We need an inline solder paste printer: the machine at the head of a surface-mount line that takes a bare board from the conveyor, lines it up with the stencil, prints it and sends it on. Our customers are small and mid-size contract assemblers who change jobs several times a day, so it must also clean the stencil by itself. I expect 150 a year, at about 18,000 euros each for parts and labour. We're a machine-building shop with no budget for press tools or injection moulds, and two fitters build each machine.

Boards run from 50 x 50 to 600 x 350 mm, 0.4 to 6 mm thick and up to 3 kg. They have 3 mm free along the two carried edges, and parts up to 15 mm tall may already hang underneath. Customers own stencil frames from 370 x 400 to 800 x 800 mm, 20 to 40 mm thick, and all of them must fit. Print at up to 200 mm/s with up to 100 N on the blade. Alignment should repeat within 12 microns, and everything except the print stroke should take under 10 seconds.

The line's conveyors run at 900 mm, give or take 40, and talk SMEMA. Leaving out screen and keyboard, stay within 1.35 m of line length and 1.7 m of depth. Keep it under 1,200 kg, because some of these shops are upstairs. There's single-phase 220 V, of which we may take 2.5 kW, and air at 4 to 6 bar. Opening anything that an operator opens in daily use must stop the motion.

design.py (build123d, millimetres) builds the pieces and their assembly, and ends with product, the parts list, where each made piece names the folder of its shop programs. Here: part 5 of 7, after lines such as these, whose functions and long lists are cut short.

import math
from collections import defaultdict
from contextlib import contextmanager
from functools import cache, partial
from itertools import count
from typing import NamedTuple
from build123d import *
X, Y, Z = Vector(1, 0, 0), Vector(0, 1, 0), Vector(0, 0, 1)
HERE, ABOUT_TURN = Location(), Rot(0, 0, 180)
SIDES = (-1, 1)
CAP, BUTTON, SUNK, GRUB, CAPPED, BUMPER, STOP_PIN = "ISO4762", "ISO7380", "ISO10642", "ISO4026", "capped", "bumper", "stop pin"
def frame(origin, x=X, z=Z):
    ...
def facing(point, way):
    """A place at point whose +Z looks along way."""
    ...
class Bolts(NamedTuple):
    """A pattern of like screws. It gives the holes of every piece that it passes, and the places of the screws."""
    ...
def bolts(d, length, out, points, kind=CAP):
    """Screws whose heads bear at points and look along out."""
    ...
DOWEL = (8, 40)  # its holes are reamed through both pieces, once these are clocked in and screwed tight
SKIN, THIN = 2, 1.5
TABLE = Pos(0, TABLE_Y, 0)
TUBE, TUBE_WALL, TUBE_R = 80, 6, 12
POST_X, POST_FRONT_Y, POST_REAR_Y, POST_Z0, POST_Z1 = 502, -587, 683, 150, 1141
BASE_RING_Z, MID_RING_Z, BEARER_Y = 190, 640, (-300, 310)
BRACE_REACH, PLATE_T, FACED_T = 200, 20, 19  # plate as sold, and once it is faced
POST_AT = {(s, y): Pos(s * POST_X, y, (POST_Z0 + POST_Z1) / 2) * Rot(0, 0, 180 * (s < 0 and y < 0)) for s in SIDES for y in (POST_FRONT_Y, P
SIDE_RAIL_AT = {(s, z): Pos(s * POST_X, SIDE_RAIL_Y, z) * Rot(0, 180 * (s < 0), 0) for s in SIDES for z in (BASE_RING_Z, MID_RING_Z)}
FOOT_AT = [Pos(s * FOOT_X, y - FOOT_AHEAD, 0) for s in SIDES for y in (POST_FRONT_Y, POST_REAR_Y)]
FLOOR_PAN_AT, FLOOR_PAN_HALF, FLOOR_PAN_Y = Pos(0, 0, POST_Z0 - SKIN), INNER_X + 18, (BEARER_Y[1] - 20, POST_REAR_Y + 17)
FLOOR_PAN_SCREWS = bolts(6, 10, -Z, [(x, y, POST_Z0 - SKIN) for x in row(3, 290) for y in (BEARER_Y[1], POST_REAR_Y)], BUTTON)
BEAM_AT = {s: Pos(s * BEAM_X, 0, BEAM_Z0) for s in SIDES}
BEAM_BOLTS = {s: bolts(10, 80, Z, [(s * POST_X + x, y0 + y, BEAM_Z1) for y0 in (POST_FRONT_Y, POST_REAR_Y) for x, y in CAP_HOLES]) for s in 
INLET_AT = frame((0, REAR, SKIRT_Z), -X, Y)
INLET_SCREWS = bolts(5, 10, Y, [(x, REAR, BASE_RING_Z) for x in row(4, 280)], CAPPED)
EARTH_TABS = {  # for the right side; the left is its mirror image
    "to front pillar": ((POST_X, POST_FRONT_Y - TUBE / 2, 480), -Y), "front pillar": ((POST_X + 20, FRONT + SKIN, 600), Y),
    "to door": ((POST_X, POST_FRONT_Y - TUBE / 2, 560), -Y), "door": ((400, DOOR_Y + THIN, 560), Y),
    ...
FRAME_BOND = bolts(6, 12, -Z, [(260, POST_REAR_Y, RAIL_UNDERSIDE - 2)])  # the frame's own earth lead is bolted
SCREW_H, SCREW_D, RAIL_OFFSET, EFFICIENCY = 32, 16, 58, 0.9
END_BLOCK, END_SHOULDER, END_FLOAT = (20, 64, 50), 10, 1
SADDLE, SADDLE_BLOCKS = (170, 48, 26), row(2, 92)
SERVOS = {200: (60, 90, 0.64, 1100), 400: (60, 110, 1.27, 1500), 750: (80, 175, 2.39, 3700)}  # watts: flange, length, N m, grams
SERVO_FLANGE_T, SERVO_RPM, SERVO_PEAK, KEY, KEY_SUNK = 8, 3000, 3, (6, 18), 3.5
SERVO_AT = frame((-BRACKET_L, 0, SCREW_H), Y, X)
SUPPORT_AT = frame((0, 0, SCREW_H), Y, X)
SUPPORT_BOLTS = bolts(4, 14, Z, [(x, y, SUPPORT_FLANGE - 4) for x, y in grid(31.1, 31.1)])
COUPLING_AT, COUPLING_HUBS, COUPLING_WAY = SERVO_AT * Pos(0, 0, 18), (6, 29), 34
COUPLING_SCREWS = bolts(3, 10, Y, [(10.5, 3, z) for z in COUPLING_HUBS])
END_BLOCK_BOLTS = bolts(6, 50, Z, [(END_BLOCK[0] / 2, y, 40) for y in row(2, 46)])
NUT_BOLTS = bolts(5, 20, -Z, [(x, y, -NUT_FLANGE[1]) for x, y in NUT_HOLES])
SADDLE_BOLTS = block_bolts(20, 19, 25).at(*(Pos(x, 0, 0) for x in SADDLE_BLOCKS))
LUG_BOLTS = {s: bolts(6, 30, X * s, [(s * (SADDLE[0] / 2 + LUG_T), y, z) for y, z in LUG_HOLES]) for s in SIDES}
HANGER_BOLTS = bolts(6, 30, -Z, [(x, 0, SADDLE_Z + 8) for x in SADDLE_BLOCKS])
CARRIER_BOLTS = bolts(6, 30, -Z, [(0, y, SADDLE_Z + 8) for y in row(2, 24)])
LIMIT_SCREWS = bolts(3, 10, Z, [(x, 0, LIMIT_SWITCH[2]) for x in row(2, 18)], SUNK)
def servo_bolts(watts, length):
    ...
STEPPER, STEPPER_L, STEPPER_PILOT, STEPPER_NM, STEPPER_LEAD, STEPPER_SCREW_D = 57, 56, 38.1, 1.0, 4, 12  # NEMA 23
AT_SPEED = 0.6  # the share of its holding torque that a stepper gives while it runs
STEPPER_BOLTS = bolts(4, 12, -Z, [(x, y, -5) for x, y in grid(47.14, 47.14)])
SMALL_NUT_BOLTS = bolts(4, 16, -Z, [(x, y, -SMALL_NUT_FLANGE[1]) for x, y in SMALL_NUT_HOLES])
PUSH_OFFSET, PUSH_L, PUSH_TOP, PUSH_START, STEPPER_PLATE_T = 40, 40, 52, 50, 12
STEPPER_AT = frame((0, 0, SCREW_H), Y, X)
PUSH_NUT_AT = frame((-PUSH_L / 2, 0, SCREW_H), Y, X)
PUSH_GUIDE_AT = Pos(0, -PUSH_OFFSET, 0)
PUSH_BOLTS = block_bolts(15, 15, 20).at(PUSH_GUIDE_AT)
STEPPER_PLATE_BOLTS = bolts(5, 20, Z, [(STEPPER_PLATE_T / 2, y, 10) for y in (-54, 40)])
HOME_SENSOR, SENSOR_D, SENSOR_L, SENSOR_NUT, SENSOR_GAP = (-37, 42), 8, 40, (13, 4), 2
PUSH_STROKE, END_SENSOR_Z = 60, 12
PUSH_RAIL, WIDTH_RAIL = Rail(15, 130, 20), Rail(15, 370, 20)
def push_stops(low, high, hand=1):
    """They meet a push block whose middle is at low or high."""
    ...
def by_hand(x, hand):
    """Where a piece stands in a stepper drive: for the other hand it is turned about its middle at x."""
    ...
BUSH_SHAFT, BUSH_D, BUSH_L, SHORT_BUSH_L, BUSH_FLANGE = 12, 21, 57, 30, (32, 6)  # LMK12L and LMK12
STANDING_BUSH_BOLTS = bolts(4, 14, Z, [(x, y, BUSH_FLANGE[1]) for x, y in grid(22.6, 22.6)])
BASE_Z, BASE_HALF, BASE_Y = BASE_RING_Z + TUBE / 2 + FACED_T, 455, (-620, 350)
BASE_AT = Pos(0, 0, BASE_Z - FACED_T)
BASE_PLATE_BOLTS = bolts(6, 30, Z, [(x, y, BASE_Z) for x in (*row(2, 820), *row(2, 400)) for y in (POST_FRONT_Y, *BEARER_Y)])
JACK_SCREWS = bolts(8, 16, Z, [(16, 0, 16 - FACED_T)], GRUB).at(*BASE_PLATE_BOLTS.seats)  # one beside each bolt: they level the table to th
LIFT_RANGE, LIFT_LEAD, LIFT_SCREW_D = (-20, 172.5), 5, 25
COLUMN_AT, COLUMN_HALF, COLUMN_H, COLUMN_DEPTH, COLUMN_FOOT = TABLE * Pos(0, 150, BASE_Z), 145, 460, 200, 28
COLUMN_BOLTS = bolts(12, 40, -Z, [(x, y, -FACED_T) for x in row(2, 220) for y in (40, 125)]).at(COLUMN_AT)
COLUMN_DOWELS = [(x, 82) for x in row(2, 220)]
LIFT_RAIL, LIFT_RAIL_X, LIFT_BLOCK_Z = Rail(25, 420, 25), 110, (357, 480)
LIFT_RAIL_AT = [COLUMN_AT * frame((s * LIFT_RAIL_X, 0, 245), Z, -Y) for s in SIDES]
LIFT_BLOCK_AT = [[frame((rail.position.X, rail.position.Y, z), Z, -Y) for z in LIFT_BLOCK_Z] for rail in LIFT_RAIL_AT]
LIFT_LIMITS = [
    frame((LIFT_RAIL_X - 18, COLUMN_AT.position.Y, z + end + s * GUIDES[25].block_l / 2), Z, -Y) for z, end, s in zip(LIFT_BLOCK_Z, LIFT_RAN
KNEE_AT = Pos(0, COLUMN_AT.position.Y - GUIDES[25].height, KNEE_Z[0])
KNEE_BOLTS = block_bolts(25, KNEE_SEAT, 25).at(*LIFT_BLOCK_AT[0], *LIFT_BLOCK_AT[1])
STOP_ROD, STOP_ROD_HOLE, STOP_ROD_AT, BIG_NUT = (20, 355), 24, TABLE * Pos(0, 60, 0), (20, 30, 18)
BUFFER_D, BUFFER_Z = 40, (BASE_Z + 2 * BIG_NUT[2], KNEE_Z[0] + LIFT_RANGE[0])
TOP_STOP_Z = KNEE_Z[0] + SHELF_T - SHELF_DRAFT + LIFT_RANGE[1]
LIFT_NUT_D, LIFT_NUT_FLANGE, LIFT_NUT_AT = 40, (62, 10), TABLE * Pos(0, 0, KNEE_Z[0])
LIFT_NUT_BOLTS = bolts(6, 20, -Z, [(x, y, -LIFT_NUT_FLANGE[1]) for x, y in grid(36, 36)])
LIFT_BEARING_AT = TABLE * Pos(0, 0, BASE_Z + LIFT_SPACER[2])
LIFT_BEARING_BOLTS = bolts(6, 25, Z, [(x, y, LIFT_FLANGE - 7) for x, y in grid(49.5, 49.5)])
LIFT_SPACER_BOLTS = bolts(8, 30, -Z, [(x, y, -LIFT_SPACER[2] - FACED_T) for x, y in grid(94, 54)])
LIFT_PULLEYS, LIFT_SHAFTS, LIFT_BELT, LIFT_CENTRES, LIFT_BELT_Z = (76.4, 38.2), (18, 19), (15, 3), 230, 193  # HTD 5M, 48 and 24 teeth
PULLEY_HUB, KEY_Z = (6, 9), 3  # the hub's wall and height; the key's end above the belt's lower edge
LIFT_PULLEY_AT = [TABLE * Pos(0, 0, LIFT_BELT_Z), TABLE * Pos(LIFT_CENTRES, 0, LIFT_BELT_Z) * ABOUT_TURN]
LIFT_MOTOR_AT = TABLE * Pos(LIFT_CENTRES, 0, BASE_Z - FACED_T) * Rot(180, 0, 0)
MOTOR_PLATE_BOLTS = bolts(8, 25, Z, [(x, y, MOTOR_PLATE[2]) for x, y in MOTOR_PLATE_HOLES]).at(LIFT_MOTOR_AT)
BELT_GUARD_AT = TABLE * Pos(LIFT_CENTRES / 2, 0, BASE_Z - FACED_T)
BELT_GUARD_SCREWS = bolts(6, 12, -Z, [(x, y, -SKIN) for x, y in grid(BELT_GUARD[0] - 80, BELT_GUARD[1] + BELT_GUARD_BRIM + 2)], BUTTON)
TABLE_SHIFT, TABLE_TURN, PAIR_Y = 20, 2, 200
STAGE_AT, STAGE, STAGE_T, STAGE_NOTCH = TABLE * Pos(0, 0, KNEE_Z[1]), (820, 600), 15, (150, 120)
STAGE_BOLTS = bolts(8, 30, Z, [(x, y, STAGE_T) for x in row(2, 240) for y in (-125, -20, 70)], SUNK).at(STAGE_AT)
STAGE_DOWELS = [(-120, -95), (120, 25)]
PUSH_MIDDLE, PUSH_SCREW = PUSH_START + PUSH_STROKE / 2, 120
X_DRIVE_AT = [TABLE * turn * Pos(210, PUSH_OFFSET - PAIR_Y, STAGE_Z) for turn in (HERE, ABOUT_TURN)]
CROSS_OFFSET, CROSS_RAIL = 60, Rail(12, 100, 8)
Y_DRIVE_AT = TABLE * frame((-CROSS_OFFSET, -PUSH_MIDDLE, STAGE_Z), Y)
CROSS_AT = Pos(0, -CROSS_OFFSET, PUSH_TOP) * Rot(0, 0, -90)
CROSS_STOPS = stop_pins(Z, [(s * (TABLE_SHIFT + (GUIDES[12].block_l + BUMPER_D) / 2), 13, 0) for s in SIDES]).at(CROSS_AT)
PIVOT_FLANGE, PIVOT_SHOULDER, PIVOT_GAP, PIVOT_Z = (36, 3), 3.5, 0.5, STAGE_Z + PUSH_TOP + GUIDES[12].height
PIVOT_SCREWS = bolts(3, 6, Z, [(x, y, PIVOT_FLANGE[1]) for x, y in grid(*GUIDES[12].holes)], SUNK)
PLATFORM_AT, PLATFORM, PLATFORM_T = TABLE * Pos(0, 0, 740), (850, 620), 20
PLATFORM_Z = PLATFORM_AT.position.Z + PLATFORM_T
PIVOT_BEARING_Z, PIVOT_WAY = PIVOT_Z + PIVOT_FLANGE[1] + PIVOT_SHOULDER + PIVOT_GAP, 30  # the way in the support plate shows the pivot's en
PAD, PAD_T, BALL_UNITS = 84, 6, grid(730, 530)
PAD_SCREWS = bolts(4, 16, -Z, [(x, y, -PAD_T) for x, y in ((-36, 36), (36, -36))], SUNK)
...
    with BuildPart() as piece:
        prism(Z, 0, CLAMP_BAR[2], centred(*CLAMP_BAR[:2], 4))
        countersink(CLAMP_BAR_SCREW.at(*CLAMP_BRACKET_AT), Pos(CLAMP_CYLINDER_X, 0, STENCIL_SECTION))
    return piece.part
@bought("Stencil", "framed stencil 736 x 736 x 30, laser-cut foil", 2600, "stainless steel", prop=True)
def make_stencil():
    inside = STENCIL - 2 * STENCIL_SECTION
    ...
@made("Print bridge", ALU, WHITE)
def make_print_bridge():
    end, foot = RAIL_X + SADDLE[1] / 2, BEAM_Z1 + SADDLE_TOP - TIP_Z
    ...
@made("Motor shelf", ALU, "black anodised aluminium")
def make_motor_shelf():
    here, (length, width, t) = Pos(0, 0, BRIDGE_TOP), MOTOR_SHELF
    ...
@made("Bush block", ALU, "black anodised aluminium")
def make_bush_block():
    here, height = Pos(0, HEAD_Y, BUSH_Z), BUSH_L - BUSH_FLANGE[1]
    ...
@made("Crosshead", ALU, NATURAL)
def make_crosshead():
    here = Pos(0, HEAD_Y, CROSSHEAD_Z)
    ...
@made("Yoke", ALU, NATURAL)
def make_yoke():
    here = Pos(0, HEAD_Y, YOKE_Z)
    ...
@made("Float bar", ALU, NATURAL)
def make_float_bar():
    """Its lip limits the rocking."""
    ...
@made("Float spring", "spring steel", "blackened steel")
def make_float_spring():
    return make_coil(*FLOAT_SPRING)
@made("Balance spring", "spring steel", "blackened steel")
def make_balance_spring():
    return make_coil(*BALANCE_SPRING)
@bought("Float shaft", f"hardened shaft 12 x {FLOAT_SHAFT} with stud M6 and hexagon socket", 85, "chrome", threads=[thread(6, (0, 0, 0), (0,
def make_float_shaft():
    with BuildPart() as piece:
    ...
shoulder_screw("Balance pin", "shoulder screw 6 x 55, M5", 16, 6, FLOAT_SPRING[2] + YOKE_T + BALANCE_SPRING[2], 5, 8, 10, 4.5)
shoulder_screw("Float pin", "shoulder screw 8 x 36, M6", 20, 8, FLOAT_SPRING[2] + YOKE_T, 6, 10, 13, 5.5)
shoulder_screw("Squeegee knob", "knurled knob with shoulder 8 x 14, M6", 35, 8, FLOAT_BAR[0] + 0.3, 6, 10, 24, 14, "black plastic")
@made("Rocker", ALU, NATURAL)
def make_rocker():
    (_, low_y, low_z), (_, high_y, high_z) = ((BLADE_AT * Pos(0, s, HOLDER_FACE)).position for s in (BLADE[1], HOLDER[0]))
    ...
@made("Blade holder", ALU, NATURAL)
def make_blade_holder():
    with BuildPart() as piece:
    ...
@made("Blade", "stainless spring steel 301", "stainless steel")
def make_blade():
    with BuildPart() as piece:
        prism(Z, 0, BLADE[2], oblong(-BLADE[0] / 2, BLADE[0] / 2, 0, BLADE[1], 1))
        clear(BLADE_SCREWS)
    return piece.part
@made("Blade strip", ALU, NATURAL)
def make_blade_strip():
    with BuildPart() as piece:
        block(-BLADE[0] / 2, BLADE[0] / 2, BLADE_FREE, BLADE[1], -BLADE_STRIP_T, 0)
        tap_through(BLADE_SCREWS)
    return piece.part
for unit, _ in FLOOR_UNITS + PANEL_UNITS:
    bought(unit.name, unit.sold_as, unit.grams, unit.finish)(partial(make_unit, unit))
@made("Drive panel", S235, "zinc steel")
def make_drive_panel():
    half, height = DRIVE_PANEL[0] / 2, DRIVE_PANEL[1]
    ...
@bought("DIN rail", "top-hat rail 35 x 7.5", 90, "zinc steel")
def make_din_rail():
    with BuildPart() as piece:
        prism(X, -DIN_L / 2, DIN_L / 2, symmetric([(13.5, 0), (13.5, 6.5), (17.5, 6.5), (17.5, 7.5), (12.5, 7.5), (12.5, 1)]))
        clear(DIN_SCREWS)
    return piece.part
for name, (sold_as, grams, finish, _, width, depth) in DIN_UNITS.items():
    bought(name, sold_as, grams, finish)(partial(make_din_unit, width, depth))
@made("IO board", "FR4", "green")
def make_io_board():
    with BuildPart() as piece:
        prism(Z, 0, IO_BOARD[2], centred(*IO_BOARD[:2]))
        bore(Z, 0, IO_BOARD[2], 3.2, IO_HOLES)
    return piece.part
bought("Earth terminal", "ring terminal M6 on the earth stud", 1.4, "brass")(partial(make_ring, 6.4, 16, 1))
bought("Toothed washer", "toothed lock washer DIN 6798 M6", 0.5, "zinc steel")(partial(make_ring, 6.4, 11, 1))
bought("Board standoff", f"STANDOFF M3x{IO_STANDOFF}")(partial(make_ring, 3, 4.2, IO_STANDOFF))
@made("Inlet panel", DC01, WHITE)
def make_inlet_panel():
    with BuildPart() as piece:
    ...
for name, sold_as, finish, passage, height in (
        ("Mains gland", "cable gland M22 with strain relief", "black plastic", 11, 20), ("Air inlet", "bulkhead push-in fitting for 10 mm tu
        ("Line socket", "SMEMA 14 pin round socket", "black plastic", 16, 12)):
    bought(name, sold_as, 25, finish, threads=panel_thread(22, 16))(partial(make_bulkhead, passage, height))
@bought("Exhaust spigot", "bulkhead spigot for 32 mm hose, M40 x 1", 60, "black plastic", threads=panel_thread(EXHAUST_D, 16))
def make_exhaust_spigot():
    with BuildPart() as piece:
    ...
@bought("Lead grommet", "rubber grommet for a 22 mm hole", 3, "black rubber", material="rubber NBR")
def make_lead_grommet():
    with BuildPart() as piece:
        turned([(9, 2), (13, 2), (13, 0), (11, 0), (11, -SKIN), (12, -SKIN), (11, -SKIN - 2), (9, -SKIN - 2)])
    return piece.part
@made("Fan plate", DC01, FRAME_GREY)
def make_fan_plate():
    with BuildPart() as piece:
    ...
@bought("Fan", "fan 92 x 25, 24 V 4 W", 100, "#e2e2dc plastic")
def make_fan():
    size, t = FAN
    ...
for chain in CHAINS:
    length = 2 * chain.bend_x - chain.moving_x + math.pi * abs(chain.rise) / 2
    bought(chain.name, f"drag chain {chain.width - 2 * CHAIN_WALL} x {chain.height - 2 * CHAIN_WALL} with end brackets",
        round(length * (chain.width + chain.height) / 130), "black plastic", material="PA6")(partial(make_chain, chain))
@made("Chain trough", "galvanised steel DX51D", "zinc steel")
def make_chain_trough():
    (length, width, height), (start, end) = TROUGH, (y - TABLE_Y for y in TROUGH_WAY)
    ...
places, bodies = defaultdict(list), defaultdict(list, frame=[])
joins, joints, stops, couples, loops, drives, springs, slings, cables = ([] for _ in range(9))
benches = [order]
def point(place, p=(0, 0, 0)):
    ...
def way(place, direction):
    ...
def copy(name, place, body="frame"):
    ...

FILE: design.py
def copies(name):
    return [place * SHAPES[name]() for place in places[name]]


def put(names, come_from=Z, travel=1500, **more):
    """One step of the assembly."""
    benches[-1].append({"put": list(names), **(more if "path" in more or "in_place" in more else {"from": list(come_from), "travel": travel, **more})})
    return list(names)


def fit(name, place, body="frame", come_from=Z, travel=1500, **more):
    return put([copy(name, place, body)], come_from, travel, **more)[0]


def fit_all(name, spots, body="frame", come_from=Z, travel=1500, **more):
    return put([copy(name, place, body) for place in spots], come_from, travel, **more)


def screw(pattern, body="frame", *way_in):
    """Drives the screws of a pattern, those that look the same way in one step. way_in: the moves, outward, that bring them to a hidden place.

    Screws of drives, guides and all that moves go in with thread locker.
    """
    names, batches = [], defaultdict(list)
    for spot in pattern.seats:
        names.append(copy(screw_name(pattern.kind, pattern.d, pattern.length), spot, body))
        batches[tuple(way(spot, Z))].append(names[-1])
    for out, batch in batches.items():
        reach = pattern.length + 2
        put(batch, out, reach, **(path(Vector(out) * reach, *way_in) if way_in else {}))
    return names


def path(*legs):
    return {"path": [list(leg) for leg in legs]}


@contextmanager
def aside(name, come_from=Z, travel=1500, **more):
    """What is fitted inside is built on a bench, and goes in as one."""
    benches.append([])
    yield
    steps = benches.pop()
    benches[-1].append({"group": name, "steps": steps})
    put([f"@{name}"], come_from, travel, **more)


def join(how, piece, *others):
    joins.extend([piece, other, how] for other in others)


def clinch_nuts(sheet, pattern, grip):
    """In the sheet's far face, which lies grip under the screws' heads."""
    spots = [spot * Pos(0, 0, -grip) * Rot(180, 0, 0) for spot in pattern.seats]
    join("press", sheet, *fit_all("Clinch nut", spots, come_from=way(spots[0], Z), travel=10))  # they clinch themselves into the sheet


def joint(name, kind, on, moves, place, axis, span=None, **more):
    joints.append({"name": name, "type": kind, "on": on, "moves": moves, "at": point(place), "axis": way(place, axis),
        **({"range": list(span)} if span else {}), **more})


def stop(name, at, *between):
    stops.append({"joint": name, "at": at, "between": list(between)})


def drive(name, by, rated, peak, speed, **more):
    drives.append({"joint": name, "by": list(by), "rated": round(rated, 2), "peak": round(peak, 2), "speed": speed, **more})


def thrust(torque, lead, efficiency=EFFICIENCY):
    """Newtons at the nut for N m at the screw."""
    return 2000 * math.pi * torque * efficiency / lead


def dowel(spots, body, come_from, *pieces):
    for pin in fit_all("Dowel", spots, body, come_from, 100):
        join("press", pin, *pieces)


def lay_rail(rail, place, body):
    name = fit(rail.name, place, body, way(place, Z), 100)
    screw(rail.bolts.at(place), body)
    return name


def run_on(size, rail_place, spots, body, end=1, travel=1500):
    """Slides guide blocks onto their rail from one end, the farthest first."""
    spots = sorted(spots, key=lambda spot: end * (rail_place.inverse() * spot).position.X)
    return [fit(f"Guide block {size}", spot, body, way(rail_place, X * end), travel) for spot in spots]


def screw_couple(name, lead, rotor, nut, shaft):
    couples.append({"follows": rotor, "drive": name, "ratio": -360 / lead, "between": [shaft, nut], "unit": True})


def belt_couple(follows, leader, wheel, pulley, belt, on_back=False):
    couples.append({"follows": follows, "drive": leader, "between": [wheel, pulley], "belt": belt, **({"crossed": True} if on_back else {})})


def fit_servo_drive(axis, on, moves, **more):
    """Bracket, bearings, screw, nut and motor. The saddle is run up to the lug afterwards."""
    place, rotor = axis.place, f"{axis.name} screw"
    up, ahead, back = way(place, Z), way(place, X), way(place, -X)
    lug_at, end_at = place * Pos(axis.lug_x, 0, 0), place * Pos(axis.length, 0, 0)
    bracket_bolts, end_bolts, pins, limit_screws = axis.seats
    pins = screw(pins, on)
    fit_all("Limit switch", axis.limits, on, up, 30)
    screw(limit_screws, on)
    with aside(f"{axis.name} drive", up, 150):
        shaft, nut = put([copy(f"Ball screw {axis.length} lead {axis.lead}", place * SUPPORT_AT, rotor),
            copy(f"Ball nut lead {axis.lead}", lug_at * SUPPORT_AT, moves)])
        lug = fit("Nut lug", lug_at, moves, ahead)
        screw(NUT_BOLTS.at(lug_at * SUPPORT_AT), moves)
        with aside(f"{axis.name} bracket", back, 100):
            fit("Motor bracket", place, on)
            _, sleeve = put([copy("Fixed bearing", place * SUPPORT_AT, on), copy("Fixed bearing sleeve", place * SUPPORT_AT, rotor)], ahead, 60)
            screw(SUPPORT_BOLTS.at(place * SUPPORT_AT), on)
        coupling = fit("Coupling", place * COUPLING_AT, rotor, back, 80)
        motor = put([copy(f"Servo {axis.watts} W", place * SERVO_AT, on), copy(f"Servo {axis.watts} W shaft", place * SERVO_AT, rotor)], back, 60)
        screw(servo_bolts(axis.watts, 16).at(place * SERVO_AT), on)
        screw(COUPLING_SCREWS.at(place * COUPLING_AT), rotor)
        float_end(end_at, on, rotor, shaft)
    screw(bracket_bolts, on)
    screw(end_bolts, on)
    join("press", shaft, sleeve)  # the unit's lock nut clamps its inner rings against the screw's shoulder
    join("clamp", coupling, shaft, motor[1])
    joint(axis.name, "slide", on, moves, axis.saddle, X, axis.span, **more)
    joint(rotor, "hinge", on, rotor, place * SUPPORT_AT, Z)
    screw_couple(axis.name, axis.lead, rotor, nut, shaft)
    for end, pin in zip(axis.span, pins):
        stop(axis.name, end, lug, pin)
    force = thrust(SERVOS[axis.watts][2], axis.lead)
    drive(axis.name, motor, force, SERVO_PEAK * force, AXIS_SPEED[axis.name])


def float_end(place, on, rotor, shaft):
    """The end block with its ball bearing, whose outer ring slides as the screw grows with heat."""
    ahead, spot = way(place, X), place * SUPPORT_AT * Pos(0, 0, END_SHOULDER)
    fit("End block", place, on, ahead, 60)
    _, inner = put([copy("Bearing 6000 outer ring", spot, on), copy("Bearing 6000 inner ring", spot, rotor)], ahead, 30)
    join("press", shaft, inner)


def saddle_blocks(saddle):
    return [saddle * Pos(x, 0, 0) for x in SADDLE_BLOCKS]


def stepper(name, length, motor_at, nut_at, on, moves, label=None):
    """The copies of a ball screw stepper, its turning joint and its couple with the joint that it drives."""
    rotor = f"{label or name} screw"
    motor, shaft, nut = copy("Stepper", motor_at, on), copy(f"Stepper screw {length}", motor_at, rotor), copy("Stepper nut", nut_at, moves)
    joint(rotor, "hinge", on, rotor, motor_at, Z)
    screw_couple(name, STEPPER_LEAD, rotor, nut, shaft)
    return motor, shaft, nut


def fit_stepper_drive(name, place, now, span, on, moves, pusher="Push block", hand=1, twin=False, **more):
    """Rail, push block and stepper; now is where the block's middle stands. A twin is the second drive of its joint.

    A short drive homes toward its motor. A width drive homes by opening, so that it can't close on a board. The block's own bolts are left to the caller.
    """
    up, ahead, wide, label = way(place, Z), way(place, X), span == WIDTH_SPAN, f"{name} twin" if twin else name
    rail, length = (WIDTH_RAIL, WIDTH_SCREW) if wide else (PUSH_RAIL, PUSH_SCREW)
    rail_at, push_at = place * Pos(15 + rail.length / 2, -hand * PUSH_OFFSET, 0), place * Pos(now, 0, 0) * by_hand(0, hand)
    plate_at, end_at = place * by_hand(STEPPER_PLATE_T / 2, hand), place * Pos(WIDTH_END, 0, 0)
    lay_rail(rail, rail_at, on)
    run_on(15, rail_at, [push_at * PUSH_GUIDE_AT], moves, travel=rail.length + 50 - now)
    with aside(f"{label} drive", up, 150):
        motor, shaft, nut = stepper(name, length, place * STEPPER_AT, push_at * PUSH_NUT_AT, on, moves, label)
        put([motor, shaft])
        fit("Stepper plate", plate_at, on, ahead)
        screw(STEPPER_BOLTS.at(place * STEPPER_AT), on)
        if not wide:
            fit("Proximity sensor", place * frame((now + span[0] - PUSH_L / 2 - SENSOR_GAP, *HOME_SENSOR), Y, X), on, way(place, -X), 60)
            lock_sensor((STEPPER_PLATE_T, *HOME_SENSOR), X, place, on)
        with aside(f"{label} nut", ahead):
            push = fit(pusher, push_at, moves)
            put([nut], way(push_at, -X))
            screw(SMALL_NUT_BOLTS.at(push_at * PUSH_NUT_AT), moves)
        if wide:
            float_end(end_at, on, f"{label} screw", shaft)
            fit("Proximity sensor", place * frame((WIDTH_SENSOR, 0, END_SENSOR_Z), Y, -X), on, ahead, 60)
            lock_sensor((0, 0, END_SENSOR_Z), -X, end_at, on)
    screw(STEPPER_PLATE_BOLTS.at(plate_at), on)
    if wide:
        screw(END_BLOCK_BOLTS.at(end_at), on)
    pins = screw(push_stops(now + span[0], now + span[1], hand).at(place), on)
    if not twin:
        joint(name, "slide", on, moves, place * Pos(now, -hand * PUSH_OFFSET, 0), X, span, **more)
        for end, pin in zip(span, pins):
            stop(name, end, push, pin)
    return motor, shaft


def tab_place(name, side=1):
    return facing(*(Vector(side * x, y, z) for x, y, z in EARTH_TABS[name]))


def earth_tab(piece, name, side=1, body="frame"):
    place = tab_place(name, side)
    join("weld", fit("Earth tab", place, body, way(place, Z), 15), piece)


def earth_stud(pattern):
    for name, depth in (("Toothed washer", 2), ("Earth terminal", 1)):
        fit(name, pattern.seats[0] * Pos(0, 0, -depth), come_from=way(pattern.seats[0], Z), travel=30)
    screw(pattern)


def fit_frame():
    posts = {(side, y): fit("Front post" if y < 0 else "Rear post", place) for (side, y), place in POST_AT.items()}
    rails = {}
    for (side, z), place in SIDE_RAIL_AT.items():
        rails[side, z] = fit("Side rail", place, come_from=X * side)
        join("weld", rails[side, z], posts[side, POST_FRONT_Y], posts[side, POST_REAR_Y])
    crossing = {(POST_FRONT_Y, BASE_RING_Z): "Bearer", (POST_REAR_Y, BASE_RING_Z): "Rear base rail", (POST_FRONT_Y, MID_RING_Z): "Cross rail",
        (POST_REAR_Y, MID_RING_Z): "Cross rail"}
    for (y, z), name in crossing.items():
        rails[y, z] = fit(name, Pos(0, y, z))
        join("weld", rails[y, z], *(posts[side, y] for side in SIDES))
    for y in BEARER_Y:
        join("weld", fit("Bearer", Pos(0, y, BASE_RING_Z), come_from=-Z), *(rails[side, BASE_RING_Z] for side in SIDES))
    inset = (TUBE + BRACE_REACH) / 2
    for side in SIDES:
        for y, z, inward, tilt in ((POST_FRONT_Y, BASE_RING_Z, 1, -45), (POST_REAR_Y, MID_RING_Z, -1, 135)):
            brace = fit("Brace", Pos(side * POST_X, y + inward * inset, z + inward * inset) * Rot(tilt, 0, 0), come_from=X * side)
            join("weld", brace, posts[side, y], rails[side, z])
    for (side, y), post in posts.items():
        join("weld", fit("Post cap", Pos(side * POST_X, y, POST_Z1)), post)
    for foot, (side, y) in zip(FOOT_AT, posts):
        join("weld", fit("Foot plate", foot * Pos(0, 0, POST_Z0 - PLATE_T), come_from=-Z), rails[y, BASE_RING_Z])
    for side in SIDES:
        earth_tab(posts[side, POST_FRONT_Y], "to front pillar", side)
        earth_tab(posts[side, POST_REAR_Y], "to rear pillar", side)
        for name in ("to lower panel", "to upper panel"):
            earth_tab(rails[side, MID_RING_Z], name, side)
    earth_tab(posts[-1, POST_FRONT_Y], "to door", -1)
    earth_tab(posts[-1, POST_REAR_Y], "to roof frame", -1)
    for name in ("to upper door", "to lower door", "to inlet panel"):
        earth_tab(rails[POST_REAR_Y, MID_RING_Z], name)
    earth_stud(FRAME_BOND)
    fit("Floor pan", FLOOR_PAN_AT, come_from=-Z)
    screw(FLOOR_PAN_SCREWS)
    for k, foot in enumerate(FOOT_AT):
        with aside(f"foot {k + 1}", -Z, 200):
            put([copy("Foot pad", foot), copy("Foot stud", foot)])
            fit("Foot lock nut", foot * Pos(0, 0, POST_Z0 - PLATE_T - 18))


def fit_lift():
    rod_foot, nut_h = BASE_Z - FACED_T, BIG_NUT[2]
    with aside("lift", **path(Z * 60, Y * 100, Z * 1500)):
        plate = fit("Base plate", BASE_AT)
        screw(JACK_SCREWS)
        fit("Stop rod", STOP_ROD_AT * Pos(0, 0, rod_foot))
        for z in (BASE_Z, BASE_Z + nut_h):
            fit("Stop nut", STOP_ROD_AT * Pos(0, 0, z))
        buffer = fit("Lift buffer", STOP_ROD_AT * Pos(0, 0, BUFFER_Z[0]))
        with aside("lift frames"):
            column = fit("Lift column", COLUMN_AT * ABOUT_TURN)
            fit_all("Limit switch", LIFT_LIMITS, come_from=-Y)
            screw(LIMIT_SCREWS.at(*LIFT_LIMITS))
            for rail, spots in zip(LIFT_RAIL_AT, LIFT_BLOCK_AT):
                lay_rail(LIFT_RAIL, rail, "frame")
                run_on(25, rail, spots, "lift")
            knee = fit("Lift knee", KNEE_AT, "lift", -Y)
            screw(KNEE_BOLTS, "lift")
            shaft, nut = put([copy("Lift screw", LIFT_BEARING_AT, "lift screw"), copy("Lift nut", LIFT_NUT_AT, "lift")], -Z)
            screw(LIFT_NUT_BOLTS.at(LIFT_NUT_AT), "lift")
            with aside("lift bearing", -Z):
                fit("Lift bearing plate", LIFT_BEARING_AT)
                _, sleeve = put([copy("Lift bearing", LIFT_BEARING_AT), copy("Lift bearing sleeve", LIFT_BEARING_AT, "lift screw")])
                screw(LIFT_BEARING_BOLTS.at(LIFT_BEARING_AT))
        screw(COLUMN_BOLTS)
        dowel([COLUMN_AT * Pos(x, y, 4 - FACED_T) for x, y in COLUMN_DOWELS], "frame", -Z, plate, column)
        screw(LIFT_SPACER_BOLTS.at(LIFT_BEARING_AT))
        top_stop, _ = (
            fit("Stop nut", STOP_ROD_AT * Pos(0, 0, z), **path(Z * (rod_foot + STOP_ROD[1] + 2 - z), -Y * 400)) for z in (TOP_STOP_Z, TOP_STOP_Z + nut_h))
        with aside("lift motor", -Z):
            fit("Lift motor plate", LIFT_MOTOR_AT)
            motor = put([copy("Servo 750 W", LIFT_MOTOR_AT), copy("Servo 750 W shaft", LIFT_MOTOR_AT, "lift motor")])
            screw(servo_bolts(750, 16).at(LIFT_MOTOR_AT))
        screw(MOTOR_PLATE_BOLTS)
        pulleys = []
        for name, body, d, place in zip(("Screw pulley", "Motor pulley"), ("lift screw", "lift motor"), LIFT_SHAFTS, LIFT_PULLEY_AT):
            fit("Parallel key", place * Pos(0, d / 2, KEY_Z), body, way(place, Y), 30)
            pulleys.append(fit(name, place, body, -Z))
            screw(hub_screw(d, LIFT_BELT[0], PULLEY_HUB).at(place), body, way(place, -Y * 60))
        belt = fit("Lift belt", LIFT_PULLEY_AT[0], in_place="wound")  # laid on with the motor slid in; belts and pulleys are drawn without teeth
        fit("Belt guard", BELT_GUARD_AT, come_from=-Z)
        screw(BELT_GUARD_SCREWS.at(BELT_GUARD_AT))
    screw(BASE_PLATE_BOLTS, "frame", Y * 80, Z * 1200)
    join("press", shaft, sleeve)  # the unit's lock nut clamps its inner rings against the screw's shoulder
    joint("lift", "slide", "frame", "lift", STAGE_AT, Z, LIFT_RANGE)
    for end, piece in zip(LIFT_RANGE, (buffer, top_stop)):
        stop("lift", end, knee, piece)
    joint("lift screw", "hinge", "frame", "lift screw", LIFT_BEARING_AT, Z)
    joint("lift motor", "hinge", "frame", "lift motor", LIFT_MOTOR_AT, -Z)
    screw_couple("lift", LIFT_LEAD, "lift screw", nut, shaft)
    belt_couple("lift motor", "lift screw", *pulleys[::-1], belt)
    ratio = LIFT_PULLEYS[0] / LIFT_PULLEYS[1]
    force = thrust(SERVOS[750][2] * ratio, LIFT_LEAD)
    drive("lift", motor, force, SERVO_PEAK * force, SERVO_RPM / ratio * LIFT_LEAD / 60, brake=True)


def fit_electrics():
    for unit, place in FLOOR_UNITS:
        in_front = place.position.Y < BEARER_Y[0]
        fit(unit.name, place, **(path(Z * 15, -Y * 600) if in_front else {}))
        screw(unit.bolts.at(place), "frame", *[Z * 270, -Y * 600] * in_front)
    here = DRIVE_PANEL_AT
    with aside("drive panel"):
        panel = fit("Drive panel", here)
        boards = [here * spot for spot in IO_BOARD_AT]
        standoffs = [board * Pos(x, y, -IO_STANDOFF) for board in boards for x, y in IO_HOLES]
        join("press", panel, *fit_all("Board standoff", standoffs, come_from=-Y))  # they clinch themselves into the sheet
        put([copy(unit.name, here * place) for unit, place in PANEL_UNITS], Y)
        screw(Bolts(4, 8, tuple(here * place * spot for unit, place in PANEL_UNITS for spot in unit.bolts.seats), CAP))
        with aside("DIN rail", Y):
            rail = fit("DIN rail", here * DIN_AT)
            for name, (*_, spots, _, _) in DIN_UNITS.items():
                for x in spots:
                    join("snap", fit(name, here * DIN_AT * Pos(x, 0, 0), come_from=Y), rail)
        screw(DIN_SCREWS.at(here * DIN_AT))
        earth_stud(EARTH_SCREW.at(here))
        fit("Earth nut", here * EARTH_SCREW.seats[0] * Pos(0, 0, -2 - DRIVE_PANEL_T) * Rot(180, 0, 0), come_from=-Y, travel=15)
        fit_all("IO board", boards, come_from=Y)
        screw(IO_SCREWS.at(*boards))
    screw(DRIVE_PANEL_BOLTS)
    with aside("fans", -X):
        clinch_nuts(fit("Fan plate", FAN_PLATE_AT), FAN_SCREWS.at(*FAN_AT).at(FAN_PLATE_AT), FAN[1] + SKIN)
        fit_all("Fan", [FAN_PLATE_AT * spot for spot in FAN_AT], come_from=-X)
        screw(FAN_SCREWS.at(*FAN_AT).at(FAN_PLATE_AT))
    screw(FAN_PLATE_BOLTS)
    with aside("inlet panel", Y):
        earth_tab(fit("Inlet panel", INLET_AT), "inlet panel")
        for name, spots in INLETS.items():
            for x in spots:
                control([name], INLET_AT * Pos(x, INLET_Z, 0), 22, SKIN)
        control(["Exhaust spigot"], INLET_AT * Pos(EXHAUST_X, INLET_Z, 0), EXHAUST_D, SKIN)
    screw(INLET_SCREWS)


def fit_alignment_stage():
    force = thrust(STEPPER_NM, STEPPER_LEAD)
    shift, raised = (-TABLE_SHIFT, TABLE_SHIFT), {"lift": VISION_HEIGHT}  # the table's rails are then above those of the ports
    plate = fit("Stage plate", STAGE_AT, "lift")
    screw(STAGE_BOLTS, "lift")
    dowel([STAGE_AT * Pos(x, y, STAGE_T - 2 - DOWEL[1]) for x, y in STAGE_DOWELS], "lift", Z, plate, "Lift knee-1")
    motor = fit_stepper_drive("table y", Y_DRIVE_AT, PUSH_MIDDLE, shift, "lift", "cross block", "Cross block")
    drive("table y", motor, AT_SPEED * force, force, 30)
    push_at = Y_DRIVE_AT * Pos(PUSH_MIDDLE, 0, 0)
    screw(PUSH_BOLTS.at(push_at), "cross block")
    lay_rail(CROSS_RAIL, push_at * CROSS_AT, "cross block")
    slider, = run_on(12, push_at * CROSS_AT, [push_at * CROSS_AT], "table pivot", travel=90)
    pivot = fit("Table pivot", TABLE * Pos(0, 0, PIVOT_Z), "table pivot")
    screw(PIVOT_SCREWS.at(TABLE * Pos(0, 0, PIVOT_Z)), "table pivot")
    joint("table x", "slide", "cross block", "table pivot", push_at * CROSS_AT, X, shift, after=raised)
    for end, pin in zip(shift, screw(CROSS_STOPS.at(push_at), "cross block")):
        stop("table x", end, slider, pin)
    joint("table turn", "hinge", "table pivot", "platform", PLATFORM_AT, Z, (-TABLE_TURN, TABLE_TURN), after=raised)
    motors = []
    for name, place in zip(("front pusher", "rear pusher"), X_DRIVE_AT):
        motors.append(fit_stepper_drive(name, place, PUSH_MIDDLE, (-PUSH_STROKE / 2, PUSH_STROKE / 2), "lift", name, after=raised))
        screw(PUSH_BOLTS.at(place * Pos(PUSH_MIDDLE, 0, 0)), name)
        roller = place * Pos(PUSH_MIDDLE, -PUSH_OFFSET, PUSH_TOP)
        fit("Cam follower", roller, name, travel=30)  # its roller turns on needles
        loops.append({"type": "slot", "between": ["platform", name], "at": point(roller, (0, 0, 7)), "axis": [0, 0, 1], "along": [0, 1, 0]})
    # Both pushers move together for X, and against each other for the turn; each of the two drives names one of them
    torque = 2 * force * PAIR_Y / 1000
    drive("table x", motors[0], AT_SPEED * 2 * force, 2 * force, 30, **{"with": "table turn"})
    drive("table turn", motors[1], AT_SPEED * torque, torque, 8, **{"with": "table x"})
    fit_all("Ball unit", [STAGE_AT * Pos(x, y, STAGE_T) for x, y in BALL_UNITS], "lift")  # shims bring the four to one height; they are left out
    fit_all("Standing spring post", STANDING_POSTS.seats, "lift")
    with aside("platform"):
        platform, spot = fit("Platform", PLATFORM_AT, "platform"), TABLE * Pos(0, 0, PIVOT_BEARING_Z)
        outer, inner = put([copy("Bearing 6000 outer ring", spot, "platform"), copy("Bearing 6000 inner ring", spot, "table pivot")])
        join("press", platform, outer)  # by its outer ring, with the bare plate on the anvil
        fit_all("Ball pad", PAD_AT, "platform", -Z)
        screw(PAD_SCREWS.at(*PAD_AT), "platform")
        fit_all("Roller bar", ROLLER_BAR_AT, "platform", -Z)
        screw(ROLLER_BAR_BOLTS.at(*ROLLER_BAR_AT), "platform")
        fit_all("Hanging spring post", HANGING_POSTS.seats, "platform", -Z)
        support_table()
    join("glue", pivot, inner)  # anaerobic retaining compound of medium strength on the degreased journal; it sets with the platform on its ball units
    for place in SPRING_AT:
        start, end = (point(place, (x, 0, 0)) for x in (SPRING_POST[0] / 2, SPRING_X[1] - SPRING_X[0] - SPRING_POST[0] / 2))
        spring = fit("Preload spring", facing(start, way(place, X)), "lift", way(place, -Y), 30)
        springs.append({"copy": spring, "from": ["lift", start], "to": ["platform", end]})

def table_jacks():
    """The four lead screws, the belt that ties them together, and their nuts. It gives the motor."""
    leader, followers = "board thickness screw", [f"lead screw {k + 1}" for k in range(len(IDLE_JACKS))]
    feet = [PLATFORM_AT * Pos(x, y, 0) for x, y in JACKS]
    motor = put([copy("Table stepper", THICKNESS_MOTOR_AT, "platform"), copy("Table stepper screw", THICKNESS_MOTOR_AT, leader)], -Z)
    screw(STEPPER_BOLTS.at(THICKNESS_MOTOR_AT), "platform")
    for name, foot in zip(followers, feet):
        with aside(name):
            shaft, spot = fit("Lead screw", foot, name), foot * Pos(0, 0, JACK_SEAT)
            outer, inner = put([copy("Bearing 6000 outer ring", spot, "platform"), copy("Bearing 6000 inner ring", spot, name)], -Z)
        join("press", shaft, inner)
        join("press", "Platform-1", outer)
    pulleys = {}
    for name, foot, (x, y) in zip((*followers, leader), feet, JACKS):
        spot = TABLE * Pos(x, y, JACK_BELT_Z) * Rot(0, 0, 180 * (y > 0))
        pulleys[name] = fit("Table pulley", spot, name)
        screw(hub_screw(JACK_D, JACK_BELT[0], JACK_HUB).at(spot), name)
        joint(name, "hinge", "platform", name, foot, Z)
    spot = TABLE * Pos(*TENSIONER, PLATFORM_Z)
    _, roller = put([copy("Tension stud", spot, "platform"), copy("Tension roller", spot, "tension roller")])
    fit("Tension washer", spot * Pos(0, 0, -PLATFORM_T - STOP_WASHER_T), "platform", -Z)
    fit("Tension nut", spot * Pos(0, 0, -PLATFORM_T - STOP_WASHER_T) * Rot(180, 0, 0), "platform", -Z)
    joint("tension roller", "hinge", "platform", "tension roller", spot, Z)
    belt = fit("Table belt", TABLE * Pos(0, 0, JACK_BELT_Z), "platform", in_place="wound")
    belt_couple("tension roller", leader, roller, pulleys[leader], belt, on_back=True)
    for name in followers:
        belt_couple(name, leader, pulleys[name], pulleys[leader], belt)
    fit_all("Lead screw nut", [SUPPORT_PLATE_AT * Pos(x, y, 0) for x, y in IDLE_JACKS], "support table")
    screw_couple("board thickness", JACK_LEAD, leader, fit("Table stepper nut", SUPPORT_PLATE_AT * Pos(*DRIVEN_JACK, 0), "support table"), motor[1])
    return motor


def support_table():
    bushes = fit_all("Short ball bush", [place * Pos(0, 0, BUSH_FLANGE[1]) for place in TABLE_BUSH_AT], "platform")
    screw(STANDING_BUSH_BOLTS.at(*TABLE_BUSH_AT), "platform")
    fit("Proximity sensor", TABLE * Pos(*THICKNESS_SENSOR, THICKNESS_SENSOR_Z), "platform", -Z)
    lock_sensor((*THICKNESS_SENSOR, PLATFORM_Z), Z, TABLE, "platform")
    motor = table_jacks()
    feet = [SUPPORT_PLATE_AT * Pos(x, y, -TABLE_SHAFT) for x, y in TABLE_SHAFTS]
    with aside("support plate"):
        plate = fit("Support plate", SUPPORT_PLATE_AT, "support table")
        fit_all(f"Guide shaft {TABLE_SHAFT}", feet, "support table", -Z)
        screw(SHAFT_TOP_SCREWS, "support table")
    screw(JACK_NUT_SCREWS, "support table")
    washers = fit_all("Stop washer", [foot * Pos(0, 0, -STOP_WASHER_T) for foot in feet], "support table", -Z)
    screw(bolts(6, 12, -Z, [(0, 0, -STOP_WASHER_T)]).at(*feet), "support table")
    joint("board thickness", "slide", "platform", "support table", SUPPORT_PLATE_AT, Z, THICKNESS_RANGE)
    stop("board thickness", THICKNESS_RANGE[0], plate, bushes[0])
    stop("board thickness", THICKNESS_RANGE[1], washers[0], "Platform-1")
    force = thrust(STEPPER_NM, JACK_LEAD, JACK_EFFICIENCY)
    drive("board thickness", motor, AT_SPEED * force, force, 40)


def fit_tooling():
    with aside("vacuum box"):
        fit("Vacuum box", VACUUM_BOX_AT, "support table")
        fit("Hose barb", VACUUM_BOX_AT * facing((-VACUUM_BOX[0] / 2, *VACUUM_PORT), -X), "support table", -X)
    screw(VACUUM_BOX_BOLTS.at(VACUUM_BOX_AT), "support table")
    spots = [SUPPORT_PLATE_AT * Pos(x, y, SUPPORT_T) for x, y in PIN_SPOTS]
    for magnet, pin in zip(fit_all("Pin magnet", spots, "support table"), fit_all("Support pin", spots, "support table")):
        join("glue", pin, magnet)
        join("magnet", magnet, "Support plate-1")


def edge_belt(name, piece, wheels, place, body):
    """Motor, pulley, idlers and belt of a rail. All turn about +Y."""
    inward, outward, rotor = way(place, -Y), way(place, Y), f"{name} pulley"
    pulley_at = place * wheel_at(*wheels[0])
    motor_at = pulley_at * Pos(0, 0, -CONVEYOR_T)
    motor = put([copy("Belt motor", motor_at, body), copy("Belt motor shaft", motor_at, rotor)], outward)
    screw(BELT_MOTOR_BOLTS.at(pulley_at), body)
    pulley = fit("Belt pulley", pulley_at, rotor, inward)
    screw(bolts(3, 5, X, [(7.5, 0, 10.5)], GRUB).at(pulley_at), rotor)
    joint(f"{name} belt", "hinge", body, rotor, pulley_at, Z * inward[1])
    idlers = []
    for k, wheel in enumerate(wheels[1:], 1):
        idler, spot = f"{name} idler {k}", place * wheel_at(*wheel)
        idlers.append((idler, put([copy("Idler stud", spot, body), copy("Idler wheel", spot, idler)], inward)[1], wheel[2] < 0))
        joint(idler, "hinge", body, idler, spot, Z * inward[1])
    belt = fit(piece, place * wheel_at(0, 0) * Pos(0, 0, 0.4), body, in_place="wound")  # endless, and stretched over the wheels from the open side
    for idler, wheel, on_back in idlers:
        belt_couple(idler, f"{name} belt", wheel, pulley, belt, on_back)
    drive(f"{name} belt", motor, AT_SPEED * BELT_MOTOR_NM, BELT_MOTOR_NM, 5500)  # it stalls at 32 N on the belt, too little to hurt a finger


def conveyor_rail(name, place, body):
    outward = way(place, Y)
    fit("Conveyor rail", place, body)
    edge_belt(name, "Conveyor belt", BELT_WHEELS, place, body)
    for piece, spots, pattern, come_from in (
            ("Edge guide", EDGE_GUIDE_AT, EDGE_GUIDE_SCREWS, Z), ("Rail rib", [HERE], RAIL_RIB_BOLTS, outward), ("Rail stand", RAIL_STAND_AT, RAIL_STAND_BOLTS, outward)):
        fit_all(piece, [place * spot for spot in spots], body, come_from)
        screw(pattern.at(*spots).at(place), body)
    for spot in AIR_SLIDE_AT:
        slide = put([copy("Air slide", place * spot, body), copy("Air slide table", place * spot, f"{name} clamp")], outward)
    screw(AIR_SLIDE_BOLTS.at(*AIR_SLIDE_AT).at(place), body)
    with aside(f"{name} clamp strip"):
        join("weld", fit("Clamp strip", place, f"{name} clamp"), fit("Top clamp foil", place * Pos(0, 0, CLAMP_Z + CLAMP_T), f"{name} clamp"))
    screw(CLAMP_SCREWS.at(*AIR_SLIDE_AT).at(place), f"{name} clamp")
    joint(f"{name} clamp", "slide", body, f"{name} clamp", place * AIR_SLIDE_AT[1], -Y, (0, CLAMP_STROKE[name]))
    drive(f"{name} clamp", slide, *CLAMP_FORCE[name], 50)


def width_drives(name, units, on, moves, **more):
    """The drives under a rear rail, and the risers of its front rail. It gives the screws of the front and of the rear stands."""
    force = len(units) * thrust(STEPPER_NM, STEPPER_LEAD)
    motors = [fit_stepper_drive(name, unit.place, WIDTH_NOW, WIDTH_SPAN, on, moves, hand=unit.hand, twin=k > 0, **more) for k, unit in enumerate(units)]
    drive(name, motors[0], AT_SPEED * force, force, 30)
    front, rear = zip(*(unit.stands for unit in units))
    fit_all("Stand riser", [stand * Pos(0, STAND_GUIDE_Y, STAND_Z) for stand in front], on)
    screw(RISER_BOLTS.at(*front), on)
    return STAND_FOOT_BOLTS._replace(length=20).at(*front), STAND_FOOT_BOLTS.at(*rear)


def fit_conveyor():
    cleared = {"board": BOARD_OUT, "board thickness": THICKNESS_RANGE[0]}
    feet = width_drives("rail width", TABLE_WIDTH_DRIVES, "platform", "rear rail", after=cleared)
    for name, place, body, pattern in zip(("front", "rear"), (FRONT_RAIL_AT, REAR_RAIL_AT), ("platform", "rear rail"), feet):
        with aside(f"{name} conveyor rail"):
            conveyor_rail(name, place, body)
        screw(pattern, body)
    fit("Circuit board", BOARD_AT, "board", -X)
    joint("board", "slide", "platform", "board", BOARD_AT, -X, (0, BOARD_OUT), loose=True)


def fit_ports():
    for side, port in zip(SIDES, ("left port", "right port")):
        with aside(port, X * side):
            fit("Port plate", PORT_PLATE_AT[side])
            fit_all("Port leg", PORT_LEG_AT[side], come_from=-Z)
            screw(PORT_PLATE_BOLTS.at(*PORT_LEG_AT[side]))
            feet = width_drives(f"{port} width", [PORT_DRIVES[side]], "frame", f"{port} rail")
            for name, place, body, pattern in zip(("front", "rear"), PORT_RAIL_AT[side], ("frame", f"{port} rail"), feet):
                fit("Port stand", place, body)
                screw(pattern, body)
                with aside(f"{port} {name} rail"):
                    fit("Port rail", place, body)
                    edge_belt(f"{port} {name}", "Port belt", PORT_WHEELS, place, body)
                    fit("Edge guide", place * Pos(0, 0, CONVEYOR_TOP), body)
                    screw(EDGE_GUIDE_SCREWS.at(place * Pos(0, 0, CONVEYOR_TOP)), body)
                    if name == "front":
                        spot = place * PORT_SENSOR_AT[side]
                        fit_all("Sensor spacer", [spot * facing((x, 0, 0), Y) for x in BOARD_SENSOR_HOLES], come_from=Y)
                        fit("Board sensor", spot, come_from=Y)
                        screw(board_sensor_screws(25).at(spot))
                screw(PORT_STAND_BOLTS.at(place), body)
        screw(LEG_BOLTS.at(*PORT_LEG_AT[side]))


def gantry_saddles(axis):
    """The saddle on each side, both turned the same way."""
    return {s: Pos(s * RAIL_X - axis.saddle.position.X, 0, 0) * axis.saddle for s in SIDES}


def hang_saddle(saddle, body, hanger):
    with aside(f"{body} hanger at {saddle.position.X:+.0f}", -Z, 300):
        fit("Saddle", saddle, body)
        fit("Gantry hanger", hanger, body, -Z)
        screw(HANGER_BOLTS.at(saddle), body)
    screw(SADDLE_BOLTS.at(saddle), body)


def fit_side_beams():
    camera, wiper, bridge = (gantry_saddles(axis) for axis in (CAMERA_Y, WIPER_TRAVEL, PRINT_STROKE))
    for side, hand in zip(SIDES, ("Left", "Right")):
        with aside(f"{hand.lower()} side beam"):
            beam_copy = fit(f"{hand} side beam", BEAM_AT[side])
            lay_rail(GANTRY_RAIL, GANTRY_RAIL_AT[side], "frame")
            run_on(20, GANTRY_RAIL_AT[side], saddle_blocks(camera[side]), "camera beam")
            run_on(20, GANTRY_RAIL_AT[side], saddle_blocks(wiper[side]), "wiper beam")
            lay_rail(PRINT_RAIL, PRINT_RAIL_AT[side], "frame")
            run_on(20, PRINT_RAIL_AT[side], saddle_blocks(bridge[side]), "print bridge")
            if side < 0:
                fit_servo_drive(WIPER_TRAVEL, "frame", "wiper beam", after={CAMERA_Y.name: CAMERA_Y.span[1]})
                fit_servo_drive(PRINT_STROKE, "frame", "print bridge")
            else:
                fit_servo_drive(CAMERA_Y, "frame", "camera beam")
            for axis, saddles, body, beam in ((WIPER_TRAVEL, wiper, "wiper beam", WIPER_BEAM_AT), (CAMERA_Y, camera, "camera beam", CAMERA_BEAM_AT)):
                hang_saddle(saddles[side], body, beam * Pos(side * RAIL_X, 0, 0) * Rot(0, 0, 180 * (axis is WIPER_TRAVEL)))
                if axis.saddle.position.X * side > 0:
                    screw(LUG_BOLTS[axis.lug_end].at(axis.saddle), body)
        screw(BEAM_BOLTS[side])
        for k, y in enumerate((POST_FRONT_Y, POST_REAR_Y), 2 + side):
            dowel([Pos(side * POST_X, y, POST_Z1 + 4)], "frame", Z, beam_copy, f"Post cap-{k}")


def paper_rolls(head):
    """Each roll is held between a chuck in the drive cheek and a sprung plunger in the tail cheek."""
    here, rolls = WIPER_BEAM_AT, {"supply": (ROLL_Y, "supply spindle", "Supply roll"), "take up": (-ROLL_Y, "paper feed", "Take up roll")}
    with aside("drive cheek", X):
        cheek = fit("Drive cheek", here * CHEEK_AT[0], head)
        for y, name, roll in rolls.values():
            place = here * facing((PAPER_W / 2, y, ROLL_Z), X)
            spot = place * Pos(0, 0, CHUCK_REACH)
            outer, inner = put([copy("Bearing 608 outer ring", spot, head), copy("Bearing 608 inner ring", spot, name)], -X)
            with aside(f"{name} chuck", -X):
                chuck = fit("Roll chuck", place, name)
                join("press", chuck, inner, fit("Drive pin", place, name, Y, 40))
            join("press", cheek, outer)
            join("press", chuck, fit(roll, place, name, -X))  # the card core is a push fit, and comes off by hand
            joint(name, "hinge", head, name, place, Z)
    with aside("tail cheek", -X):
        cheek = fit("Tail cheek", here * CHEEK_AT[1], head)
        for name, (y, *_) in rolls.items():
            body, place = f"{name} plunger", here * facing((-PAPER_W / 2, y, ROLL_Z), -X)
            with aside(body, X, 60):
                plunger = fit("Roll plunger", place, body)
                coil = fit("Plunger spring", place * Pos(0, 0, ROLL_FLANGE[1]), body, -X, 60)
            washer = fit("Stop washer", place * Pos(0, 0, CHUCK_REACH + CHEEK_T), body, -X, 20)
            screw(PLUNGER_SCREW.at(place), body)
            springs.append({"copy": coil, "from": [body, point(place, (0, 0, ROLL_FLANGE[1]))], "to": [head, point(place, (0, 0, CHUCK_REACH))]})
            joint(body, "slide", head, body, place * Pos(0, 0, CHUCK_REACH), Z, (0, PLUNGER_TRAVEL))
            stop(body, 0, washer, cheek)
            stop(body, PLUNGER_TRAVEL, plunger, cheek)


def fit_wiper():
    here, head = WIPER_BEAM_AT, "wiper head"
    with aside("wiper", **path(-Z * 5, -Y * 400, X * 1400)):
        fit("Wiper beam", here, "wiper beam")
        for spot in WIPER_CYLINDER_AT:
            cylinder = put([copy("Wiper cylinder", here * spot, "wiper beam"), copy("Wiper cylinder plate", here * spot, head)])
        screw(WIPER_CYLINDER_BOLTS.at(*WIPER_CYLINDER_AT).at(here), "wiper beam")
        with aside("wiper head"):
            fit("Vacuum channel", here * Pos(0, 0, WIPER_CYLINDER_H), head)
            manifold = fit("Suction manifold", here, head, -Z)
            screw(MANIFOLD_BOLTS.at(here), head)
            fit_all("Chamber end", [here * spot for spot in CHAMBER_END_AT], head)
            screw(CHAMBER_END_SCREWS.at(*CHAMBER_END_AT).at(here), head)
            blades = [fit("Wiper blade", here * turn * Pos(0, CHANNEL[1] / 2, WIPER_TOP), head) for turn in (HERE, ABOUT_TURN)]
            for side in SIDES:
                screw(WIPER_BLADE_SCREWS[side].at(here), head)
            paper_rolls(head)
            screw(CHEEK_BOLTS.at(here), head)
            fit("Solvent bar", here * Pos(0, BAR_Y, BAR_Z), head, X)
            fit("Paper guide bar", here * Pos(0, -BAR_Y, BAR_Z), head, X)
            screw(BAR_SCREWS.at(*CHEEK_AT).at(here), head)
            for end, name in zip(SIDES, ("Solvent fitting", "Solvent plug")):
                fit(name, here * facing((end * (CHEEK_X + CHEEK_T), BAR_Y, BAR_Z), X * end), head, X * end)
            for side, name, unit in ((1, "supply spindle", "Roll brake"), (-1, "paper feed", "Paper winder")):
                spot = here * CHEEK_AT[0] * WINDER_AT[side]
                winder = put([copy(unit, spot, head), copy(f"{unit} hub", spot, name)], X)
                screw(WINDER_BOLTS.at(spot), head)
                screw(HUB_SCREW.at(spot), name)
        screw(CHANNEL_BOLTS.at(here), head)
        join("rests", fit("Paper web", here, head, in_place="wound"), *blades)  # it runs from roll to roll, and the winder draws the supply roll round with it
    for side, spot in zip(SIDES, HANGER_AT):
        screw(HANGER_FOOT_BOLTS.at(here * spot), "wiper beam", -Z * 10, X * side * 300)
    join("glue", fit("Suction pipe", here, head, -X), manifold, fit("Hose elbow", here * ELBOW_AT, head, -X))
    joint("wiper lift", "slide", "wiper beam", head, here * WIPER_CYLINDER_AT[1], Z, (0, WIPER_LIFT))
    drive("wiper lift", cylinder, 160, 240, 100)  # two pistons of 16 at 4 and 6 bar
    drive("paper feed", winder, 1, 2, 180)


def fit_camera():
    with aside("camera beam", **path(-Z * 5, -Y * 250, X * 1400)):
        fit("Camera beam", CAMERA_BEAM_AT, "camera beam")
        lay_rail(CAMERA_RAIL, CAMERA_RAIL_AT, "camera beam")
        run_on(20, CAMERA_RAIL_AT, saddle_blocks(CAMERA_X.saddle), "camera")
        fit_servo_drive(CAMERA_X, "camera beam", "camera")
        with aside("optics"):
            housing = fit("Optics housing", OPTICS_AT, "camera")
            fit("Saddle", CAMERA_X.saddle, "camera", -Z)
            screw(CARRIER_BOLTS.at(CAMERA_X.saddle), "camera")
            for name in ("Return mirror", "Prism"):
                join("glue", housing, fit(name, OPTICS_AT * Pos(0, OPTICS_Y, (OPTICS[1] - PRISM) / 2), "camera"))
            fit("Camera", OPTICS_AT * LENS_AT, "camera", -X)
            screw(LENS_SCREWS.at(OPTICS_AT), "camera")
            for spot in RING_LIGHT_AT:
                fit("Ring light", OPTICS_AT * spot, "camera", way(spot, Z))
                screw(RING_LIGHT_SCREWS.at(OPTICS_AT * spot), "camera")
            stopper = put([copy("Stopper cylinder", OPTICS_AT * STOPPER_AT, "camera"), copy("Stopper rod", OPTICS_AT * STOPPER_AT, "board stopper")], -Y)
            screw(STOPPER_BOLTS.at(OPTICS_AT * STOPPER_AT), "camera")
            fit_all("Board sensor", [OPTICS_AT * spot for spot in STOPPER_SENSOR_AT], "camera", -Y)
            screw(board_sensor_screws(16).at(*STOPPER_SENSOR_AT).at(OPTICS_AT), "camera")
        screw(SADDLE_BOLTS.at(CAMERA_X.saddle), "camera")
        screw(LUG_BOLTS[1].at(CAMERA_X.saddle), "camera")
        lay_chain(OPTICS_CHAIN)
        screw(OPTICS_CHAIN.moving_screw, "camera")
    for side, spot in zip(SIDES, HANGER_AT):
        screw(HANGER_FOOT_BOLTS.at(CAMERA_BEAM_AT * spot), "camera beam", -Z * 10, X * side * 300)
    joint("board stopper", "slide", "camera", "board stopper", OPTICS_AT * STOPPER_AT * Pos(10, 0, 0), -Z, (0, STOPPER_STROKE))
    drive("board stopper", stopper, 30, 45, 200)  # a piston of 10 at 4 and 6 bar


def stencil_clamp(name, place, shelf):
    with aside(name):
        fit_all("Clamp bracket", [place * spot for spot in CLAMP_BRACKET_AT], shelf)
        for spot in CLAMP_BRACKET_AT:
            foot = place * spot * Pos(CLAMP_CYLINDER_X, 0, sum(CLAMP_ARM))
            cylinder = put([copy("Clamp cylinder", foot, shelf), copy("Clamp rod", foot, name)])
        screw(CLAMP_CYLINDER_BOLTS.at(*CLAMP_BRACKET_AT).at(place), shelf)
        fit("Stencil clamp bar", place * Pos(CLAMP_CYLINDER_X, 0, STENCIL_SECTION), name, -Z)
        screw(CLAMP_BAR_SCREW.at(*CLAMP_BRACKET_AT).at(place), name)
    screw(CLAMP_BRACKET_BOLTS.at(*CLAMP_BRACKET_AT).at(place), shelf)
    span = (STENCIL_THICKNESSES[0] - STENCIL_SECTION - 2, STENCIL_THICKNESSES[1] - STENCIL_SECTION + 3)
    joint(name, "slide", shelf, name, foot, Z, span, after={"stencil": STENCIL_OUT})
    drive(name, cylinder, 250, 375, 100)  # two pistons of 20 at 4 and 6 bar


def stencil_stop(place, shelf, rail):
    """The stop and the sensor that the right shelf has."""
    name, spot, span = "stencil stop", place * Pos(0, STOP_Y, 0), [end - STOP_Y for end in STOP_SLOT]
    fit("Stencil stop", spot, name, -X)
    knob = fit("Stop knob", spot * facing((SHELF_WALL, 0, STOP_SLOT_Z), X), name, X)
    joint(name, "slide", shelf, name, spot, Y, span, holds_by=[knob, rail], after={"stencil": STENCIL_OUT})
    for end in span:
        stop(name, end, knob, rail)
    fit("Stencil sensor", place * facing((STENCIL_SENSOR_SUNK, *STENCIL_SENSOR), -X), shelf, X, 60)
    lock_sensor((SHELF_WALL, *STENCIL_SENSOR), X, place, shelf)

def fit_stencil_holder():
    with aside("stencil holder"):
        front_bar, _ = fit_all("Cross bar", CROSS_BAR_AT)
        for bar in CROSS_BAR_AT:
            for spot in SHELF_RAILS_AT:
                lay_rail(SHELF_RAIL, bar * spot, "frame")
        for side, hand, place in zip((1, -1), ("right", "left"), SHELF_AT):
            shelf, heads = f"{hand} shelf", [bar * Pos(place.position.X + side * SHELF_WALL / 2, 0, 0) for bar in CROSS_BAR_AT]
            for bar, head in zip(CROSS_BAR_AT, heads):
                run_on(15, bar * SHELF_RAIL_AT, [head * SHELF_RAIL_AT], shelf, side)
            fit_all("Shelf hanger", [head * Pos(0, 0, -SHELF_HANGER_H) for head in heads], shelf, -Z)
            screw(SHELF_BLOCK_BOLTS.at(*heads), shelf)
            with aside(shelf, -Z):
                rail = fit("Stencil shelf", place, shelf)
                if hand == "right":
                    stencil_stop(place, shelf, rail)
                stencil_clamp(f"{hand} stencil clamp", place, shelf)
            screw(SHELF_HANGER_BOLTS.at(*SHELF_HANGER_AT).at(place), shelf)
            lever = fit("Clamp lever", heads[0] * Pos(0, LEVER_Y, CROSS_BAR[2]) * Rot(0, 0, 90 * side), shelf, travel=40)
            joint(shelf, "slide", "frame", shelf, heads[0] * SHELF_RAIL_AT, X * side, SHELF_RANGE, holds_by=[lever, front_bar], after={"stencil": STENCIL_OUT})
            for end in SHELF_RANGE:
                stop(shelf, end, lever, front_bar)
    for side in SIDES:
        screw(CROSS_BAR_BOLTS[side].at(*CROSS_BAR_AT))
